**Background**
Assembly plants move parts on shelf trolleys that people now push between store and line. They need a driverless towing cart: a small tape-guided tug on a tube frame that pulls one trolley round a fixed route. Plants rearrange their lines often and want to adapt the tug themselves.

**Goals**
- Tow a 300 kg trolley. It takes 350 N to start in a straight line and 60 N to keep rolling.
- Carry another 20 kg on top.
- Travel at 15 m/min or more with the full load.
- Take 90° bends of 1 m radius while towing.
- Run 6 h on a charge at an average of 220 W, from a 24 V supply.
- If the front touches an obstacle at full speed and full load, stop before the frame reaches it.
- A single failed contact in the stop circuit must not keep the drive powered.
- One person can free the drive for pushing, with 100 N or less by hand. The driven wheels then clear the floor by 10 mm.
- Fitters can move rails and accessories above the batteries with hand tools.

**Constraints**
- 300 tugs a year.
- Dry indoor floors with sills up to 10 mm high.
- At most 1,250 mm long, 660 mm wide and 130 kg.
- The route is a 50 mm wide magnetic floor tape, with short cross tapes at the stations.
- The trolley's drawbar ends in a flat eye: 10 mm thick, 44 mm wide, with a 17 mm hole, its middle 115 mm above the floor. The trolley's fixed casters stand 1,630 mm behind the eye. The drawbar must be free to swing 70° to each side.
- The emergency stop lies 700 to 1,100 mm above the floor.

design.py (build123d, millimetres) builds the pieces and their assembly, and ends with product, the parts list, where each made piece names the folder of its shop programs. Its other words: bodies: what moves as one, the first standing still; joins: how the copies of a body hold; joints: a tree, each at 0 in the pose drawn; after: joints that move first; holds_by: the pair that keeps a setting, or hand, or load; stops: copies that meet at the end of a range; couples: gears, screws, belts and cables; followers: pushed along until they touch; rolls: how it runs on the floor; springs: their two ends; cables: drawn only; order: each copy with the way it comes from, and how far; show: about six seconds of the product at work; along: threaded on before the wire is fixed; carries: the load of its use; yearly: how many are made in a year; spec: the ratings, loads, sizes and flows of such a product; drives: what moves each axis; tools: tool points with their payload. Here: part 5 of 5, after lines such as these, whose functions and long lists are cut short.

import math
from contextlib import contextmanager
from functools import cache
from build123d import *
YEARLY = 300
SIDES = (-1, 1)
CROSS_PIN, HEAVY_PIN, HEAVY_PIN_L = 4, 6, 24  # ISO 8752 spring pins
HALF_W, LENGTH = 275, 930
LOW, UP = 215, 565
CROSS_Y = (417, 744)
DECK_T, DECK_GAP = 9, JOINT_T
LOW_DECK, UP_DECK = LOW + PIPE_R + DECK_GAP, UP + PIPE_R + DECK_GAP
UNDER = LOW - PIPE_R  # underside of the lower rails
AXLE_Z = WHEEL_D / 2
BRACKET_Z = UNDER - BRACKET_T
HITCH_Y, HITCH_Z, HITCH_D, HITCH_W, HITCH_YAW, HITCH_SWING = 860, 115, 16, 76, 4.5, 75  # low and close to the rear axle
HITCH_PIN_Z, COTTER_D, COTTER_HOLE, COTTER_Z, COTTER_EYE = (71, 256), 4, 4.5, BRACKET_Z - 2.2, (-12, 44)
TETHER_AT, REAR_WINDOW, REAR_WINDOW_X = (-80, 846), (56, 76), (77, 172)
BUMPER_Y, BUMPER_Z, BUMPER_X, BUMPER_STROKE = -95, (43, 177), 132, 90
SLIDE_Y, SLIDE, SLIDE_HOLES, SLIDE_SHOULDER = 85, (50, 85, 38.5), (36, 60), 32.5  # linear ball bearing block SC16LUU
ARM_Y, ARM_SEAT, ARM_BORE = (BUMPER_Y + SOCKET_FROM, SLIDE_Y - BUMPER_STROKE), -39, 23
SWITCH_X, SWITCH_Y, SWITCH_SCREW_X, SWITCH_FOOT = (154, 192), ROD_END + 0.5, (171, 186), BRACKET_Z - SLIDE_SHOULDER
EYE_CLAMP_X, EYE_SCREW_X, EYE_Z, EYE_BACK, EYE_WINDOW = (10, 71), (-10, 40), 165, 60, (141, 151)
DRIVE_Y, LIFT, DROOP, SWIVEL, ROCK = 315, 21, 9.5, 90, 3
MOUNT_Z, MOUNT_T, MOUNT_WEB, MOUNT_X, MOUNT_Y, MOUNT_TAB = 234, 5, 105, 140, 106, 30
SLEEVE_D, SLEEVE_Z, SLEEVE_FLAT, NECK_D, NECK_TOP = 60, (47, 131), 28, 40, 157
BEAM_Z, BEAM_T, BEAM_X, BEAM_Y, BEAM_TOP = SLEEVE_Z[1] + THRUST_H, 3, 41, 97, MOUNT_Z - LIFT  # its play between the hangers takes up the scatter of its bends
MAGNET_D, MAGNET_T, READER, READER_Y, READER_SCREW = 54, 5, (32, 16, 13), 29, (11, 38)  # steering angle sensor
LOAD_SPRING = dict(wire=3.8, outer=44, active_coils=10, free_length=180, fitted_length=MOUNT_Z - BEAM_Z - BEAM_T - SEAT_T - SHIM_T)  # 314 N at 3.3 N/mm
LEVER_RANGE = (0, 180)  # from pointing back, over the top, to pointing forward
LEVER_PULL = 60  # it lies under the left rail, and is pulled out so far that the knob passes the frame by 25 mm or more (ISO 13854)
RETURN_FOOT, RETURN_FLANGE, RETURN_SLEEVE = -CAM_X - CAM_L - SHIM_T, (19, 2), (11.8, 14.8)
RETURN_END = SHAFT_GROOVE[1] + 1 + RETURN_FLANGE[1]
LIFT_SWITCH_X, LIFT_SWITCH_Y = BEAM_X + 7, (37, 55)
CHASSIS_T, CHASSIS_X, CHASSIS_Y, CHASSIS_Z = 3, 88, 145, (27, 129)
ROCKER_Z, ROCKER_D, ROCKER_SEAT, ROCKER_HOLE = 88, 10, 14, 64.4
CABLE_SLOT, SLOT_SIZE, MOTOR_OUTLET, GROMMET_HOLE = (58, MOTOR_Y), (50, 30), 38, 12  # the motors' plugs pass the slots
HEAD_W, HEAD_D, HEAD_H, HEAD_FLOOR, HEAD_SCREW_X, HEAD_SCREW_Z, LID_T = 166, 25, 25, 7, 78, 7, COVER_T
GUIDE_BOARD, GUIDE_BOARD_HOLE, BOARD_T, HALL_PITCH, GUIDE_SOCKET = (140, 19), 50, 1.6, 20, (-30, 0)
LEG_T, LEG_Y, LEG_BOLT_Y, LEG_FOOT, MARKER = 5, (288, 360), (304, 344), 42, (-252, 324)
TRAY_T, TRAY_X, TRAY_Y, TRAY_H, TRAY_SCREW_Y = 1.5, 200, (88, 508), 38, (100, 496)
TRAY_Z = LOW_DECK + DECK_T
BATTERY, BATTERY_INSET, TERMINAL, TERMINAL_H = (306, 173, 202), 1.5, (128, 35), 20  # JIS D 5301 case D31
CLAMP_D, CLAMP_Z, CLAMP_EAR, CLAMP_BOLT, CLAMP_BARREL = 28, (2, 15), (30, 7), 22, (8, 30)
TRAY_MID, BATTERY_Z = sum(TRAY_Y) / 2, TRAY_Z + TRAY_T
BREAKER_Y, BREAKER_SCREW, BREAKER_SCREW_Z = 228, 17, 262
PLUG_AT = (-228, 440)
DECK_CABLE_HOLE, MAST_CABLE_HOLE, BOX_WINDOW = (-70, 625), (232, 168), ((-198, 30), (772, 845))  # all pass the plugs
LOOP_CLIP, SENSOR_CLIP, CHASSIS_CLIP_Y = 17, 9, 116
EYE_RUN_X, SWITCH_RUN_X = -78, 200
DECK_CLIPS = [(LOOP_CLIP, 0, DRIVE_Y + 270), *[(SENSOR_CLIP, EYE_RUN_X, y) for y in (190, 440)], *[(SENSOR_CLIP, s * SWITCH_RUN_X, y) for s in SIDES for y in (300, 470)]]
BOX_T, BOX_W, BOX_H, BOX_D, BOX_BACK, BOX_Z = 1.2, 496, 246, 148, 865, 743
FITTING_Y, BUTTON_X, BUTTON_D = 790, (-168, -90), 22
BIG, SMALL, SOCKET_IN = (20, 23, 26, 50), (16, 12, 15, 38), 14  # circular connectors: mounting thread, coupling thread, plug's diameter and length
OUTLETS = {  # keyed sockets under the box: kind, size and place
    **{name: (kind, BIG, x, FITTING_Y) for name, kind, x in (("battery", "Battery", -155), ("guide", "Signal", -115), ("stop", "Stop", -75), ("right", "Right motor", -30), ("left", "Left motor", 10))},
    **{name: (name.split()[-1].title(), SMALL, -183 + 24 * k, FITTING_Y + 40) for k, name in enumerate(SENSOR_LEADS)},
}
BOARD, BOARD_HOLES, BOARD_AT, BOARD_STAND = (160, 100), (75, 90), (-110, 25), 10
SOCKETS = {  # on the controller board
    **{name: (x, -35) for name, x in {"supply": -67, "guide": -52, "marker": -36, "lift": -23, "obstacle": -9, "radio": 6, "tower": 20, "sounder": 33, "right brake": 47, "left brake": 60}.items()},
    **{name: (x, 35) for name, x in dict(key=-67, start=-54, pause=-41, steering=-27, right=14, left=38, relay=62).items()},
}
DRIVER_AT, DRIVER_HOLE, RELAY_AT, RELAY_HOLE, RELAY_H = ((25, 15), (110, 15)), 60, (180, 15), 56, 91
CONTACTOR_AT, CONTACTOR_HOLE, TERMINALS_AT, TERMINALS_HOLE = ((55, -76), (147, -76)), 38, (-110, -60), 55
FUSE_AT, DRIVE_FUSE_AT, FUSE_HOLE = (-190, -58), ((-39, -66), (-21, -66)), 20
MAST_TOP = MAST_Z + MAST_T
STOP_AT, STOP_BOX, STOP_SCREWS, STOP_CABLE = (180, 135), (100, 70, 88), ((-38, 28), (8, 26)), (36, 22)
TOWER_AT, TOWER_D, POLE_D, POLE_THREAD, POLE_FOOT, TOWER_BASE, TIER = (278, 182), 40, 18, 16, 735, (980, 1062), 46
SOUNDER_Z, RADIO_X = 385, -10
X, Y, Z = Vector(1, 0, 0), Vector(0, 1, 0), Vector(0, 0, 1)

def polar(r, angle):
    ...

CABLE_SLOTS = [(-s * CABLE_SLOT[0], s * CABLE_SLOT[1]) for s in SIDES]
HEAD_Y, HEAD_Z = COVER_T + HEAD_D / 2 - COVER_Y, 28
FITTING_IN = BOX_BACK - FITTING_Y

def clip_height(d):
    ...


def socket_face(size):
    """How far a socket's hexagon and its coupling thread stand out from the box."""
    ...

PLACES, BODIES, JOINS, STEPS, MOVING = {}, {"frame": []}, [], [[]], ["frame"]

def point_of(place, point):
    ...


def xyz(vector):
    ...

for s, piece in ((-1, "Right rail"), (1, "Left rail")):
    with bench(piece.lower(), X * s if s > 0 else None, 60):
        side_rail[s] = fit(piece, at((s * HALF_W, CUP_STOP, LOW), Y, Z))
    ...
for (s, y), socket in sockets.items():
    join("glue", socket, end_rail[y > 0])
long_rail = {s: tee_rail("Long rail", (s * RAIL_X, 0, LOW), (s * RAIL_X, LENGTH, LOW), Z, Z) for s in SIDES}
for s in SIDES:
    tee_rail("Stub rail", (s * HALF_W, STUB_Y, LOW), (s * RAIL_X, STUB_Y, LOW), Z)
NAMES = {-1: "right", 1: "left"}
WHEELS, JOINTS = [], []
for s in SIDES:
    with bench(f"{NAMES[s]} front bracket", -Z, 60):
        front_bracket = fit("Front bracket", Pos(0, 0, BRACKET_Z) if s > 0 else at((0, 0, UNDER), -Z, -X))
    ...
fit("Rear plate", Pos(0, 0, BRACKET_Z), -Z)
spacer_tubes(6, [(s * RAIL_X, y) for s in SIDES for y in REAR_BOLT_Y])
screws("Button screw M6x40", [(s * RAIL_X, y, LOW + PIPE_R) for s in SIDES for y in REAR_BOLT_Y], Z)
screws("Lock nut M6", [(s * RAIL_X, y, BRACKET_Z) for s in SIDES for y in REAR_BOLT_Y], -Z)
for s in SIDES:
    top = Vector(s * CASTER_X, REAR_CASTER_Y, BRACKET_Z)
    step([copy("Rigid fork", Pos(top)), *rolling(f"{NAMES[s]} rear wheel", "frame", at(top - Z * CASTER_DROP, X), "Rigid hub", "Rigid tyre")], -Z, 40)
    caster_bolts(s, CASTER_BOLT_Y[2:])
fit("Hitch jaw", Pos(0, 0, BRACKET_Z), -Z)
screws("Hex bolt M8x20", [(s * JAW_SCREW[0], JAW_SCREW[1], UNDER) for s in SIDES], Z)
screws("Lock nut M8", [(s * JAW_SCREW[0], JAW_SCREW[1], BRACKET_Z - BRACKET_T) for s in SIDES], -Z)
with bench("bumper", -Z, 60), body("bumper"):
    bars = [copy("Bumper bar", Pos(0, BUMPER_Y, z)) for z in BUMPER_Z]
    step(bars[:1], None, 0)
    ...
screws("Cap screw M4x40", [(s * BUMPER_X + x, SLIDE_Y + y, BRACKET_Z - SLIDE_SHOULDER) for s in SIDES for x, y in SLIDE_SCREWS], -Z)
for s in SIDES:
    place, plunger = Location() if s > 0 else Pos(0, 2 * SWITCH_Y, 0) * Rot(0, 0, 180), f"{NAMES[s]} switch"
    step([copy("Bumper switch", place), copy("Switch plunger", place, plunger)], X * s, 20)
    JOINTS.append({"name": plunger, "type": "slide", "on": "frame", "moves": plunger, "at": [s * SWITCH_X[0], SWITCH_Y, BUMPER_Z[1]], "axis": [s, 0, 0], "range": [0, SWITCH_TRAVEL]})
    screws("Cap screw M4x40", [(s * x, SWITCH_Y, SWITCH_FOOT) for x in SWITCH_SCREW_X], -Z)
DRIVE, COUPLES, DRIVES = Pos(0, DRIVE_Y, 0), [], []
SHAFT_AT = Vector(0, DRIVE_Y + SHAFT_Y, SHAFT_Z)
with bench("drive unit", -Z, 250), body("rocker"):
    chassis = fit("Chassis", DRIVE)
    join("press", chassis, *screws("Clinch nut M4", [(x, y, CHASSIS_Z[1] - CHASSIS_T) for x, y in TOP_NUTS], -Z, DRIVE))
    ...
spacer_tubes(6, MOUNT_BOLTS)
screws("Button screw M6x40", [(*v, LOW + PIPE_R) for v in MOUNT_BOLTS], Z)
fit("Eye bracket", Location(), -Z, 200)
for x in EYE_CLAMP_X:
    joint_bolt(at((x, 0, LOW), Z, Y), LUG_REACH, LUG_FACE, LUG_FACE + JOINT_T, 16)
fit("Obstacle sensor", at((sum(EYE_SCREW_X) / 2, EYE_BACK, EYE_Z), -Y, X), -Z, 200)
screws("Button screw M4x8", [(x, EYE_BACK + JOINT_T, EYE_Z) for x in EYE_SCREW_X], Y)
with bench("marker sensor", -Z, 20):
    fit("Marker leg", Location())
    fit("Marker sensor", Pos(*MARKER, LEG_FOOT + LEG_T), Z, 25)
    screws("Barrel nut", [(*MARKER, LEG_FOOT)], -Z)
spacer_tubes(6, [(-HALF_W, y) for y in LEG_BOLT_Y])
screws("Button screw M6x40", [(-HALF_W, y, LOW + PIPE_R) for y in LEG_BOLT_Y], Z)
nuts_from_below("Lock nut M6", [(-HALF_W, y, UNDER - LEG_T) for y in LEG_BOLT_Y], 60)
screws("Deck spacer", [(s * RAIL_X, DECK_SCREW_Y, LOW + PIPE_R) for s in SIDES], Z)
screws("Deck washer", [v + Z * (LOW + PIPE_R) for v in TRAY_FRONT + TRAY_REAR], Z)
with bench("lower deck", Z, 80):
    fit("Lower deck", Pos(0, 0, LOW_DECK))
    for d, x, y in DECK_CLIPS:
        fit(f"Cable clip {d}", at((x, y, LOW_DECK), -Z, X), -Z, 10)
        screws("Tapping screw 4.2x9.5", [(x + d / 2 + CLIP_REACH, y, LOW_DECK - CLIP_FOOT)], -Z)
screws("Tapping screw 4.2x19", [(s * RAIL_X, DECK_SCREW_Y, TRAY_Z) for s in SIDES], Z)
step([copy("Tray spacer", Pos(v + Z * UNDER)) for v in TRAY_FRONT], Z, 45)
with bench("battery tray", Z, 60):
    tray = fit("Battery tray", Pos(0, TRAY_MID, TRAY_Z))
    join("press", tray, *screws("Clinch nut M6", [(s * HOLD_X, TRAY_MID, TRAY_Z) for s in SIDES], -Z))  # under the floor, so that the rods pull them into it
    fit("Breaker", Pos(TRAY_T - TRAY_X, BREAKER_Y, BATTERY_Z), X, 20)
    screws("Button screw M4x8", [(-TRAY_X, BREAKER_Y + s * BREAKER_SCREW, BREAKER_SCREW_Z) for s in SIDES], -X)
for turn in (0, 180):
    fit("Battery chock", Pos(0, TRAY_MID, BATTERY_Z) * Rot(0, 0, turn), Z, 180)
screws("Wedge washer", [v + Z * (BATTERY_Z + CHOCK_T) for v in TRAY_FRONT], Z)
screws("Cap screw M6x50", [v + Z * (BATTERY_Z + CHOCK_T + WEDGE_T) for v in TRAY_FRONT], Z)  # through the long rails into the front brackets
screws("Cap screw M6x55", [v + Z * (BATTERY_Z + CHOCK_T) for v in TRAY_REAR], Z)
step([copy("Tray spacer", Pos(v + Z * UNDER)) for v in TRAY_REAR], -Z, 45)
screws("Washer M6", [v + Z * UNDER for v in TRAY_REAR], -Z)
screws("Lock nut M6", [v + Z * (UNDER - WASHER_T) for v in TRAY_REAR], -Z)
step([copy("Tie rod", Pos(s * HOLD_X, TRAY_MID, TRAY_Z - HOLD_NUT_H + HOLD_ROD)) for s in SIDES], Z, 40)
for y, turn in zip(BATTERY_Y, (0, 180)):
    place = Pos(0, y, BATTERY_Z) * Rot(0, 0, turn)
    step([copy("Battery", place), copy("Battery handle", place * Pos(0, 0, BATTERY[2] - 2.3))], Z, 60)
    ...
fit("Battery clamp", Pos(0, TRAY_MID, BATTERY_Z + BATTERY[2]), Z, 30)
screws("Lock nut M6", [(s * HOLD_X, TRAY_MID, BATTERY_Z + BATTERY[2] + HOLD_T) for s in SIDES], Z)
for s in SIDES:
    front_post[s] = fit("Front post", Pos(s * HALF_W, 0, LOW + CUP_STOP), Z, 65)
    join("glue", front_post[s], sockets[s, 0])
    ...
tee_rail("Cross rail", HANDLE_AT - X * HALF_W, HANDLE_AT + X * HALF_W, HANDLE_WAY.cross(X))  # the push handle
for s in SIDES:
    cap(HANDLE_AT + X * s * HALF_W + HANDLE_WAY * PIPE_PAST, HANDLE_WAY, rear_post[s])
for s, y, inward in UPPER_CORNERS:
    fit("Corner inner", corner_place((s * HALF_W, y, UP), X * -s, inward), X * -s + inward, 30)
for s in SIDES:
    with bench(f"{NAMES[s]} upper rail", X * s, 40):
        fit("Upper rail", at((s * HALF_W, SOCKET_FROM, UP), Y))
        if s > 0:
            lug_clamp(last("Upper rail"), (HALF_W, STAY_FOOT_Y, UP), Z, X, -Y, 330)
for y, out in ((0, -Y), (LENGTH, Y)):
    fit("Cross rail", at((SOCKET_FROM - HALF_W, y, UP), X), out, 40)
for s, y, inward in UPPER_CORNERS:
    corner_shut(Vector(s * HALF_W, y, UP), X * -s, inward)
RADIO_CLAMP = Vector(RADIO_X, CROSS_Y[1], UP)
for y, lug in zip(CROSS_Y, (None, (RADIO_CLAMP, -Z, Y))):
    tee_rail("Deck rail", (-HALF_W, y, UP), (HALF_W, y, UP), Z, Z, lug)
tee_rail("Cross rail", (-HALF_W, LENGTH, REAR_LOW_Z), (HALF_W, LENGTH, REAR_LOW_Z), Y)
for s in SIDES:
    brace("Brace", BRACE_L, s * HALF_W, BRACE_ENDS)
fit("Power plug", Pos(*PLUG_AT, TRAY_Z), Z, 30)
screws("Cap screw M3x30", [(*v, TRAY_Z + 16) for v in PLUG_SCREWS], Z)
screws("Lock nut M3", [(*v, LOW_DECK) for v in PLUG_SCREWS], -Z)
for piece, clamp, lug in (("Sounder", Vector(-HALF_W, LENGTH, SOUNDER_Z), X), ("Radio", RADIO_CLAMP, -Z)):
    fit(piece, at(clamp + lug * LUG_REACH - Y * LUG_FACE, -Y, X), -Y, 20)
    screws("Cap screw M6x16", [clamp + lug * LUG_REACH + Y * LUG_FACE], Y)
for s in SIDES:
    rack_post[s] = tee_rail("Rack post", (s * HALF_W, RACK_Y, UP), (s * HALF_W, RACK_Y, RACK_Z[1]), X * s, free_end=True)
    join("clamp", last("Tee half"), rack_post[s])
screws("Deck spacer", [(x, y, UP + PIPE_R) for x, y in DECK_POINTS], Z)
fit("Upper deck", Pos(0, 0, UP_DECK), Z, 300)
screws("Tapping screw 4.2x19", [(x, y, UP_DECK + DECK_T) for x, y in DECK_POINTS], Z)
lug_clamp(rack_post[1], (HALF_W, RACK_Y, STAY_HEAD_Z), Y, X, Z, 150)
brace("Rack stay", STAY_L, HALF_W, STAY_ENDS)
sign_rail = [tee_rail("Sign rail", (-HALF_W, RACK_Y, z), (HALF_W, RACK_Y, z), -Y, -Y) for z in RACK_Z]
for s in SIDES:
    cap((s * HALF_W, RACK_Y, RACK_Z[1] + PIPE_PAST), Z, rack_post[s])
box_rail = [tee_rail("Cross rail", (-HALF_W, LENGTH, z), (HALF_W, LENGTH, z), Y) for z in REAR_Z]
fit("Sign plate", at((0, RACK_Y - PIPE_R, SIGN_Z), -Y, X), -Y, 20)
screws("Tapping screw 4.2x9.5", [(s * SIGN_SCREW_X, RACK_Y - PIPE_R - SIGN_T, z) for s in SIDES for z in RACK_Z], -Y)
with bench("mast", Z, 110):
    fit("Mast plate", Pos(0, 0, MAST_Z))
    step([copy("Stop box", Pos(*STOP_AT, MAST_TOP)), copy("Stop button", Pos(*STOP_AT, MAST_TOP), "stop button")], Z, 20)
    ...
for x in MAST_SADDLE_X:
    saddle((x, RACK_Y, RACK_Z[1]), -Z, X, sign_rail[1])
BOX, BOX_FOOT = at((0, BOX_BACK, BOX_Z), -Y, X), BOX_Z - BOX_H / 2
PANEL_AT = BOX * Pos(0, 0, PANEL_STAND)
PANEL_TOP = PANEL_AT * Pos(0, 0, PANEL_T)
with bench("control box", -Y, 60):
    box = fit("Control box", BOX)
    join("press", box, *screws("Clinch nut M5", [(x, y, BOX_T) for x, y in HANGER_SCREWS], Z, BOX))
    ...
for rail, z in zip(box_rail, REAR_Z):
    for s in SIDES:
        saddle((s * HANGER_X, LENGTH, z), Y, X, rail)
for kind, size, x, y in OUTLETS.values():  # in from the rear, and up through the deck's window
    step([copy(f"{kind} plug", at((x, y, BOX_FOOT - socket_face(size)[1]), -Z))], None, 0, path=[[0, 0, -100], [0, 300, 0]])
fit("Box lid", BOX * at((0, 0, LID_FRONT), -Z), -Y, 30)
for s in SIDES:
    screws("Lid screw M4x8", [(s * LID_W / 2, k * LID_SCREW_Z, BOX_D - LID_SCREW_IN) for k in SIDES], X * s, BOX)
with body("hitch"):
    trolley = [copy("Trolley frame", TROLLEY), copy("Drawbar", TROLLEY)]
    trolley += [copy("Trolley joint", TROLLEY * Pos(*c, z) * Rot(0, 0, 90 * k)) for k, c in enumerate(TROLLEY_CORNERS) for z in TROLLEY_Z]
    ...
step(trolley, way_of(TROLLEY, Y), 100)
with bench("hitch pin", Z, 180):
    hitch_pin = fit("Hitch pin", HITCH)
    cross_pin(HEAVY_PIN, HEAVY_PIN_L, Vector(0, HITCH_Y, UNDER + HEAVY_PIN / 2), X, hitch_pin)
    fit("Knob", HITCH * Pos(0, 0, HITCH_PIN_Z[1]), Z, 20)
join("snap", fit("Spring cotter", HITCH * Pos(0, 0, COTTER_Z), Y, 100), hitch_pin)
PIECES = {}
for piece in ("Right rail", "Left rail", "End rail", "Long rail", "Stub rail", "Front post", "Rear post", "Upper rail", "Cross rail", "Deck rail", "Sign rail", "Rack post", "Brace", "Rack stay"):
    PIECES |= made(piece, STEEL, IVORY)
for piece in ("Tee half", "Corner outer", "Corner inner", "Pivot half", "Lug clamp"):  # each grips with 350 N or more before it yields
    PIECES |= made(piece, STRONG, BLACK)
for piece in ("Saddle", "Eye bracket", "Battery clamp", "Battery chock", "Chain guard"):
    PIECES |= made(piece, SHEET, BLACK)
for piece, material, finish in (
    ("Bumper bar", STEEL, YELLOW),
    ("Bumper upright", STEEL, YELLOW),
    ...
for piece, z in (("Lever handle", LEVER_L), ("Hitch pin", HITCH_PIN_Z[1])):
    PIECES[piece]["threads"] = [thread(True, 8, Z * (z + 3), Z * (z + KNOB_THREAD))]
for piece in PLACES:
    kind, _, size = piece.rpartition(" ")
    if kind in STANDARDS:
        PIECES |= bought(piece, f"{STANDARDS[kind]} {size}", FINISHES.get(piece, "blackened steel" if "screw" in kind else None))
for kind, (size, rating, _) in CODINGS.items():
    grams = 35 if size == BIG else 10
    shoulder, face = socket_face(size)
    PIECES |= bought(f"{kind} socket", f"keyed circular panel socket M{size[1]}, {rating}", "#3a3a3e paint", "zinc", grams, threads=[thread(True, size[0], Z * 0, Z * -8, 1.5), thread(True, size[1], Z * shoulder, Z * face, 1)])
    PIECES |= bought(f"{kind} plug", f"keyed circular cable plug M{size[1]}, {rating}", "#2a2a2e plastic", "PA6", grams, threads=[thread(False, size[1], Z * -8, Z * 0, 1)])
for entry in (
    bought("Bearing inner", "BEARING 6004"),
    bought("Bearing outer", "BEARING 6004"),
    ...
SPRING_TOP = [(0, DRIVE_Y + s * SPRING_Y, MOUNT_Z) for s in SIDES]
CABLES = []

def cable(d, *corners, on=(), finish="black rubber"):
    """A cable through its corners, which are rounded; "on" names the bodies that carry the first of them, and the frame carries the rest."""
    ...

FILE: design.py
def jumper(d, a, b, out, reach, **more):
    """A lead that leaves both of its ends the same way."""
    level = max(a.dot(out), b.dot(out)) + reach
    cable(d, a, a + out * (level - a.dot(out)), b + out * (level - b.dot(out)), b, **more)


def socket(name):
    return point_of(PANEL_AT * Pos(*BOARD_AT, BOARD_STAND + BOARD_T), SOCKETS[name])


def terminal(way):
    return point_of(PANEL_TOP, (TERMINALS_AT[0] + (way - 4.5) * 11.5, TERMINALS_AT[1], 18))


def driver(side, across, up):
    return point_of(PANEL_TOP, Vector(DRIVER_AT[side > 0]) + (across, up * 38, 38))


def contactor(k, across, up, height=60):
    return point_of(PANEL_TOP, Vector(CONTACTOR_AT[k]) + (across, up, height))


def relay(way):
    return point_of(PANEL_TOP, Vector(RELAY_AT) + (0, (way - 4) * 13, RELAY_H))


def from_outlet(d, name, end, level, aside=0):
    """A lead inside the box from a socket in its floor, at a level from its back, to a terminal."""
    start, y = Vector(*OUTLETS[name][2:], BOX_FOOT + SOCKET_IN) + X * aside, BOX_BACK - level
    rise = start + Z * 3 * d
    cable(d, start, rise, *([(start.X, y, rise.Z + 2 * d)] if abs(y - start.Y) > 3 * d else []), (end.X, y, end.Z), end)


def to_plug(name, level, riser=None, aside=0):
    """The corners from a level under the upper deck up to a plug; leads that share a riser fan out above it."""
    _, size, x, y = OUTLETS[name]
    tail = Vector(x + aside, y, BOX_FOOT - socket_face(size)[1] - size[3] + 8)
    return [riser + Z * level, riser + Z * (tail.Z - 110), tail - Z * 35, tail] if riser else [Vector(tail.X, y, level), tail]


def through_deck(offset, level):
    """The corners from a level under the lower deck up onto it."""
    spot = Vector(DECK_CABLE_HOLE) + offset
    return [spot + Z * level, spot + Z * DECK_RUN]


# Supply rails
#   Battery, 24 V, 30 A: two 12 V blocks in series, each lead crimped in a post clamp; plus through the breaker; both poles through the red plug and the battery plug to the terminal block (4 mm2).
#   Drive, 24 V, 10 A peak for each driver: from the terminal block through both contactors in series to a 15 A fuse for each driver (4 mm2), and on from there (2.5 mm2).
#   Control, 24 V, 2 A: from the terminal block through the fuse holder to the controller board, and there through the key switch.
#   The terminal block's ways 1 to 3 are bridged for plus, and 4 to 8 for minus. A charger takes the battery's half of the red plug.
#   Logic, 5 V, 0.5 A: the converter on the controller board, for its processor and the guide head.
# Stop circuit, wired past the processor
#   The safety relay has two channels: each runs through one NC contact of the stop button (plug "stop") and one bumper switch (plugs "right bumper", "left bumper").
#   Each of its outputs has two contacts in series. The first feeds both contactor coils, the second both brakes, and the third tells the processor (socket "relay").
#   It stays tripped until the start button's second contact resets it through both contactors' mirror contacts, so a welded contactor bars a restart.
# Loads and inputs; every lead from the frame ends under the box in a plug with a coding of its own, but for the two bumper leads, which share one
#   Right and left motor, each with its Hall sensors and spring brake: one cable to its own plug, with a slack loop at the swivel; from there to its driver.
#   Brakes, 7 W each: plus from the safety relay, minus by a transistor on the board (sockets "right brake", "left brake"); a suppressor lies across the coils.
#   Drivers: speed, torque limit, run, direction, tacho and alarm lines from the sockets "right" and "left".
#   Steering angle sensor: 24 V and an absolute analogue signal (plug and socket "steering"); its zero is taught once. The controller steers by it, and stays 5 deg off the stops.
#   From that angle and the distance run it follows the drawbar's angle, and lowers the torque limit in a bend to what the rear wheels hold.
#   Guide head: 5 V, three select lines and one amplified analogue signal (plug and socket "guide", screened), in the same slack loop.
#   Marker and lift sensors and radio: 24 V and a PNP input each; the obstacle sensor has two, to slow and to stop. Start and pause buttons: an input each.
#   Signal tower and sounder: low-side outputs.
POWER, MOTOR_LEAD, SIGNAL, DECK_RUN, MID_RUN, TOP_RUN, RED = 5, 8, 4, TRAY_Z + 10, LOW_DECK - clip_height(SENSOR_CLIP), UP - 35, "#8e1f2f plastic"
pole = {(s, k): Vector(s * (TERMINAL[0] + CLAMP_BARREL[1]), TRAY_MID + k * (BATTERY[1] / 2 - TERMINAL[1]), BATTERY_Z + BATTERY[2] + sum(CLAMP_Z) / 2) for s in SIDES for k in SIDES}
breaker_top = {s: Vector(20 - TRAY_X, BREAKER_Y + s * 13, BATTERY_Z + 158) for s in SIDES}
jumper(POWER, pole[1, -1], pole[1, 1], X, 35)
cable(POWER, pole[-1, -1], (breaker_top[-1].X, pole[-1, -1].Y, pole[-1, -1].Z), breaker_top[-1] + Z * 20, breaker_top[-1])
for s, lead, way, finish in ((-1, [breaker_top[1], breaker_top[1] + Z * 28], 1, RED), (1, [pole[-1, 1]], 4, "black rubber")):
    plug, y = Vector(PLUG_AT[0] + s * 8, PLUG_AT[1], TRAY_Z + 8), pole[-1, 1].Y - 30 + s * 30
    cable(POWER, *lead, (plug.X, y, lead[-1].Z), (plug.X, y, plug.Z), plug - Y * 40)
    cable(POWER, plug + Y * 40, plug + Y * 220, *to_plug("battery", plug.Z, aside=3 * s), finish=finish)
    from_outlet(POWER, "battery", terminal(way), FITTING_IN, 3 * s)

# Inside the box
fuse = {s: point_of(PANEL_TOP, (FUSE_AT[0], FUSE_AT[1] + s * 9, 24)) for s in SIDES}
jumper(POWER, terminal(2), contactor(1, 18, 0), -Y, 44)
jumper(POWER, contactor(1, -18, 0), contactor(0, 18, 0), -Y, 20)
jumper(SIGNAL, terminal(3), fuse[-1], -Y, 30)
jumper(SIGNAL, fuse[1], socket("supply") - X * 2, -Y, 36)
jumper(SIGNAL, terminal(5), socket("supply") + X * 2, -Y, 42)
jumper(SIGNAL, socket("relay"), relay(7), -Y, 20)
for k, s in enumerate(SIDES):
    drive_fuse = {end: point_of(PANEL_TOP, Vector(DRIVE_FUSE_AT[k]) + (0, end * 9, 24)) for end in SIDES}
    jumper(POWER, contactor(0, -18, 0), drive_fuse[-1], -Y, 24 - 4 * s)
    jumper(SIGNAL, drive_fuse[1], driver(s, 18, 1), -Y, 52 + 3 * s)
    jumper(SIGNAL, terminal(6.5 + s / 2), driver(s, 4, 1), -Y, 62 + 4 * s)
    jumper(SIGNAL, socket(NAMES[s]), driver(s, -16, 1), -Y, 26 + 4 * s)
    jumper(SIGNAL, relay(2 - k), contactor(k, 0, 17, 50), -Y, 20 - 4 * s)
    from_outlet(MOTOR_LEAD, NAMES[s], driver(s, 0, -1), 100 + 5 * s, 2)
    from_outlet(SIGNAL, NAMES[s], socket(f"{NAMES[s]} brake"), FITTING_IN, -5)
    from_outlet(SIGNAL, f"{NAMES[s]} bumper", relay(4 - k), 130 + 3 * s)
from_outlet(SIGNAL, "stop", relay(5), 139)
for name in ("guide", "marker", "lift", "obstacle", "radio", "tower", "sounder", "steering"):
    from_outlet(SIGNAL, name, socket(name), {"sounder": 60, "steering": 54}.get(name, 66))
key = point_of(BOX, (42 - BOX_W / 2, 0, FITTING_IN))
cable(SIGNAL, key, (socket("key").X, key.Y, key.Z), (socket("key").X, key.Y, socket("key").Z), socket("key"))
button = {name: point_of(BOX, (x, BOX_H / 2 - 42, FITTING_IN)) for name, x in zip(("start", "pause"), BUTTON_X)}
for name, start in button.items():
    cable(SIGNAL, start, (start.X, start.Y, socket(name).Z), socket(name))
reset = button["start"] + X * 6
cable(SIGNAL, reset, reset - Z * 14, (reset.X, relay(6).Y - 28, reset.Z - 24), relay(6) - Y * 28, relay(6))

# Drive unit: its three cables gather in a clip on the chassis and cross to a clip under the deck.
# The loop between them is 350 long: a quarter turn of the swivel takes 320, and hanging slack it stays off the floor.
TOP = CHASSIS_Z[1] + 7
CLIP_IN, CLIP_OUT = Vector(0, DRIVE_Y + CHASSIS_CLIP_Y, CHASSIS_Z[1] + clip_height(LOOP_CLIP)), Vector(*DECK_CLIPS[0][1:], LOW_DECK - clip_height(LOOP_CLIP))
OUTLET_Z, SLOT_X = AXLE_Z + MOTOR_OUTLET, CABLE_SLOT[0]
GUIDE_RUN = [(GUIDE_SOCKET[0], HEAD_Y, z) for z in (HEAD_Z + HEAD_FLOOR + BOARD_T, OUTLET_Z + 6)] + [(SLOT_X, y, OUTLET_Z + 6) for y in (HEAD_Y, -116)]
RISER = Vector(-105, FITTING_Y + 20)
for lane, d, inside, over, name, riser in (
    (1, MOTOR_LEAD, [(*CABLE_SLOTS[0], OUTLET_Z)], [CABLE_SLOTS[0], (SLOT_X, 60)], "right", None),
    (-1, MOTOR_LEAD, [(*CABLE_SLOTS[1], OUTLET_Z)], [CABLE_SLOTS[1], (-SLOT_X, 48)], "left", None),
    (0, SIGNAL, GUIDE_RUN, [(SLOT_X, -106), (SLOT_X + 10, -90), (SLOT_X + 10, 72)], "guide", RISER + polar(SIGNAL + 0.2, 300)),
):
    side, low = lane * (MOTOR_LEAD / 2 + 0.1), Z * (0 if lane else -5.6)
    fixed = [point_of(DRIVE, v) for v in (*inside, *[(x, y, TOP) for x, y in (*over, (side, over[-1][1]))])]
    fixed += [CLIP_IN + low + (side, y, 0) for y in (-12, 6)]
    y0, y1 = CLIP_IN.Y + 50 - side, CLIP_OUT.Y - 45 + side
    loop = [low + v for v in ((side, y0, CLIP_IN.Z), (115 + side, y0, 160), (115 + side, y1, 205), (side, y1, CLIP_OUT.Z), CLIP_OUT + (side, 48 + side, 0))]
    cable(d, *fixed, *loop, *through_deck((11 * lane, 7, 0), UNDER - 6), *to_plug(name, DECK_RUN, riser), on=["rocker"] * len(fixed))

# Sensors and switches under the lower deck
eye, marker = Vector(sum(EYE_SCREW_X) / 2, EYE_BACK, EYE_Z), Vector(*MARKER, LEG_FOOT + LEG_T + 44)
lift_switch, under_rails = Vector(LIFT_SWITCH_X, DRIVE_Y + LIFT_SWITCH_Y[1] + 5, MOUNT_Z - 8), UNDER - 8
switch_run = {
    s: [(s * SWITCH_X[1], SWITCH_Y, BUMPER_Z[1])]
    + [(s * (SWITCH_RUN_X + aside), y, z) for aside, y, z in ((10, SWITCH_Y, BUMPER_Z[1]), (0, 270, MID_RUN), (0, 320, MID_RUN), (0, 355, under_rails), (0, 400, under_rails), (0, 445, MID_RUN), (0, 495, MID_RUN), (-25, 540, under_rails))]
    for s in SIDES
}
switch_run[1].append((90, 610, under_rails))
for name, angle, offset, level, run in (
    ("marker", 180, (-16, -2, 0), UNDER - 14, [marker, (*MARKER, UNDER - 14)]),
    ("lift", 120, (6, -12, 0), lift_switch.Z - 6, [lift_switch, lift_switch + Y * 80]),
    ("obstacle", 240, (-5, -14, 0), MID_RUN, [eye, eye + Y * 45, (eye.X, eye.Y + 45, MID_RUN), (EYE_RUN_X, 135, MID_RUN), (EYE_RUN_X, 460, MID_RUN)]),
    ("right bumper", 60, (-11, -10, 0), under_rails, switch_run[-1]),
    ("left bumper", 0, (14, -4, 0), under_rails, switch_run[1]),
):
    cable(SIGNAL, *run, *through_deck(offset, level), *to_plug(name, DECK_RUN, RISER + polar(SIGNAL + 0.2, angle)))

# The steering sensor's lead runs back inside the beam, and hangs in a bow that takes the lift
reader, lane = Vector(-READER[0] / 2, DRIVE_Y + READER_SCREW[1], BEAM_Z + BEAM_T + READER[2] / 2), 11 - BEAM_X
on_beam = [reader, (lane, reader.Y, reader.Z), (lane, reader.Y + 30, BEAM_Z + 28), (lane, DRIVE_Y + BEAM_Y, BEAM_Z + 28)]

cable(SIGNAL, *on_beam, (lane - 10, DRIVE_Y + 190, BEAM_Z + 26), (lane - 20, DRIVE_Y + 235, UNDER + 6), *through_deck((0, -4, 0), UNDER + 6), *to_plug("steering", DECK_RUN, RISER), on=["lift"] * len(on_beam))

# The lanyard that keeps the hitch's cotter on the rear plate
cotter_eye = Vector(2 * COTTER_EYE[0] - COTTER_D / 2, HITCH_Y + COTTER_EYE[1], COTTER_Z)
cable(1.5, cotter_eye, cotter_eye + (-20, 0, -4), (TETHER_AT[0], TETHER_AT[1] + 20, BRACKET_Z - 30), (*TETHER_AT, BRACKET_Z - 20), (*TETHER_AT, UNDER), finish="stainless steel")

# Stop button, tower, sounder and radio
stop, tower = Vector(*STOP_AT, MAST_TOP - 20) + STOP_CABLE, Vector(*TOWER_AT, POLE_FOOT)
sounder, radio, hole = Vector(75 - HALF_W, LENGTH - 40, SOUNDER_Z + 64), RADIO_CLAMP + (-30, -18, -95), Vector(MAST_CABLE_HOLE)
for name, level, run in (
    ("stop", TOP_RUN, [stop, stop - Z * 60, hole + (-3, 0, UP + 80), hole + (-3, 0, TOP_RUN), (80, FITTING_Y - 20, TOP_RUN), (-45, FITTING_Y - 20, TOP_RUN)]),
    ("tower", TOP_RUN - 5, [Vector(*TOWER_AT, TOWER_BASE[0]), tower - Z * 20, hole + (3, 0, POLE_FOOT - 30), hole + (3, 0, TOP_RUN - 5), (80, OUTLETS["tower"][3], TOP_RUN - 5)]),
    ("sounder", sounder.Z + 40, [sounder, sounder + Z * 40]),
    ("radio", radio.Z + 30, [radio, radio + Y * 26]),
):
    cable(SIGNAL, *run, *to_plug(name, level))

product = {
    "name": "Tube-frame towing AGV",
    "yearly": YEARLY,
    "pieces": PIECES,
    "bodies": BODIES,
    "joins": JOINS,
    "joints": [
        # The floor holds the drive unit against its springs at 0. In a dip it follows for 9 mm with 570 N or more, enough for a 10 mm sill; the range starts at a level floor
        {"name": "lift", "type": "slide", "on": "frame", "moves": "lift", "at": [0, DRIVE_Y, BEAM_Z], "axis": [0, 0, 1], "range": [0, LIFT], "holds_by": "load"},
        # Raised, the springs hold the lever past centre on the dog's stop; lowered, its weight holds it on the other, and its spring draws it in under the rail
        {"name": "lever", "type": "hinge", "on": "frame", "moves": "lever", "at": xyz(SHAFT_AT), "axis": [1, 0, 0], "range": LEVER_RANGE, "after": {"lever pull": LEVER_PULL}, "holds_by": [cams[0], beam]},
        {"name": "lever pull", "type": "slide", "on": "lever", "moves": "lever pull", "at": xyz(SHAFT_AT), "axis": [1, 0, 0], "range": [0, LEVER_PULL]},
        {"name": "swivel", "type": "hinge", "on": "lift", "moves": "swivel", "at": [0, DRIVE_Y, SLEEVE_Z[1]], "axis": [0, 0, 1], "range": [-SWIVEL, SWIVEL]},
        # The rocker follows an uneven floor; on a level one it can only swing once the wheels are raised
        {"name": "rocker", "type": "hinge", "on": "swivel", "moves": "rocker", "at": [0, DRIVE_Y, ROCKER_Z], "axis": [0, 1, 0], "range": [-ROCK, ROCK], "after": {"lever pull": LEVER_PULL, "lever": LEVER_RANGE[1]}},
        # 18 N starts it wherever it is hit, and the switches open after 3 mm. The drivers allow 16 m/min at most, or 13 mm in the 50 ms that relay and brakes take.
        # Tug, payload and a 300 kg trolley (446 kg) then slide 34 mm against 463 N of grip and drag, with the drive in a 9 mm dip: 51 in all, and the bars' tips lead the frame by 66.
        # Let go, each spring gives back 1.6 J, which its buffer takes in 6 mm at under 500 N, so the corner joints keep their grip on the arms
        {"name": "bumper", "type": "slide", "on": "frame", "moves": "bumper", "at": [0, SLIDE_Y, BUMPER_Z[1]], "axis": [0, 1, 0], "range": [0, BUMPER_STROKE]},
        {"name": "hitch", "type": "hinge", "on": "frame", "moves": "hitch", "at": [0, HITCH_Y, HITCH_Z], "axis": [0, 0, 1], "range": [-HITCH_SWING - HITCH_YAW, HITCH_SWING - HITCH_YAW]},
        {"name": "stop button", "type": "slide", "on": "frame", "moves": "stop button", "at": [*STOP_AT, MAST_TOP + STOP_BOX[2]], "axis": [0, 0, -1], "range": [0, 4], "holds_by": ["Stop box-1", "Stop button-1"]},
        *JOINTS,
    ],
    "followers": [
        {"joint": "lift", "between": [beam, cams[0]], "toward": -1},
        *[{"joint": f"{NAMES[s]} switch", "between": [f"Switch plunger-{k}", f"Bumper rod-{k}"], "toward": -1} for k, s in enumerate(SIDES, 1)],
    ],
    "stops": [
        *[{"joint": "lever", "at": end, "between": [dog, peg]} for end in LEVER_RANGE],
        {"joint": "lever pull", "at": 0, "between": [lever_hub, side_block]},
        {"joint": "lever pull", "at": LEVER_PULL, "between": ["Spring sleeve-1", "Lever shim-1"]},
        *[{"joint": "hitch", "at": s * HITCH_SWING - HITCH_YAW, "between": ["Drawbar-1", "Rear plate-1"]} for s in SIDES],
        {"joint": "lift", "at": LIFT, "between": [beam, "Mount plate-1"]},
        {"joint": "swivel", "at": SWIVEL, "between": [swivel_stops[0], beam_stop]},
        {"joint": "swivel", "at": -SWIVEL, "between": [swivel_stops[1], beam_stop]},
        {"joint": "bumper", "at": 0, "between": [f"Spring pin {HEAVY_PIN}x{HEAVY_PIN_L}-1", "Buffer plate-1"]},
        {"joint": "bumper", "at": BUMPER_STROKE, "between": ["Bumper arm-1", "Linear bearing-1"]},
    ],
    "couples": COUPLES,
    "drives": DRIVES,
    "springs": [
        *[{"copy": f"Load spring-{k}", "from": ["lift", [x, y, z - LOAD_SPRING["fitted_length"]]], "to": ["frame", [x, y, z]]} for k, (x, y, z) in enumerate(SPRING_TOP, 1)],
        *[{"copy": f"Bumper spring-{k}", "from": ["bumper", [s * BUMPER_X, ARM_SEAT, BUMPER_Z[1]]], "to": ["frame", [s * BUMPER_X, SLIDE_Y, BUMPER_Z[1]]]} for k, s in enumerate(SIDES, 1)],
        {"copy": "Lever spring-1", "from": ["lever pull", xyz(SHAFT_AT + X * RETURN_END)], "to": ["lever", xyz(SHAFT_AT + X * RETURN_FOOT)]},
    ],
    "rolls": {"along": [0, -1, 0], "wheels": WHEELS},
    "tools": [{"on": "Upper deck-1", "at": [0, CROSS_Y[0], UP_DECK + DECK_T], "payload_kg": 20}],
    "carries": [{"on": ["Upper deck-1"], "newtons": 200}],
    "cables": CABLES,
    "order": STEPS[0],
    "show": [
        {"move": {"lever pull": LEVER_PULL}, "seconds": 0.3},
        {"move": {"lever": LEVER_RANGE[1]}, "seconds": 0.8},
        {"move": {"lever": 0}, "seconds": 0.6},
        {"move": {"lever pull": 0}, "seconds": 0.3},
        {"move": {"roll": 500}, "seconds": 1.5},
        {"move": {"roll": 900, "swivel": 35, "left caster": 35, "right caster": 35, "hitch": -20}, "seconds": 1.5},
        {"move": {"roll": 1200, "swivel": 0, "left caster": 0, "right caster": 0, "hitch": 0}, "seconds": 1.2},
        {"move": {"bumper": BUMPER_STROKE}, "seconds": 0.5},
        {"move": {"bumper": 0}, "seconds": 0.5},
    ],
    "spec": {
        "grams": 111000,
        "volts": 24,
        "watts": 220,
        "run_hours": 6,  # 61% of the batteries' 2160 Wh at 220 W; towing on the level takes about 100 W, or 28%
        # The starting pull takes 14 N m a wheel. A grip of 0.5 under the 800 N on the drive wheels gives 400 N, and 370 in a 9 mm dip; the front casters keep about 100 N.
        # The rear wheels hold its side force up to a drawbar angle of 20 deg; the torque limit allows 225 N at 30, 150 at 45 and 100 at 75, and 300 kg rolls with 60
        "loads": [{"on": "Hitch pin-1", "newtons": 350, "way": [0, 1, 0], "at": [0, HITCH_Y, HITCH_Z]}],
    },
}
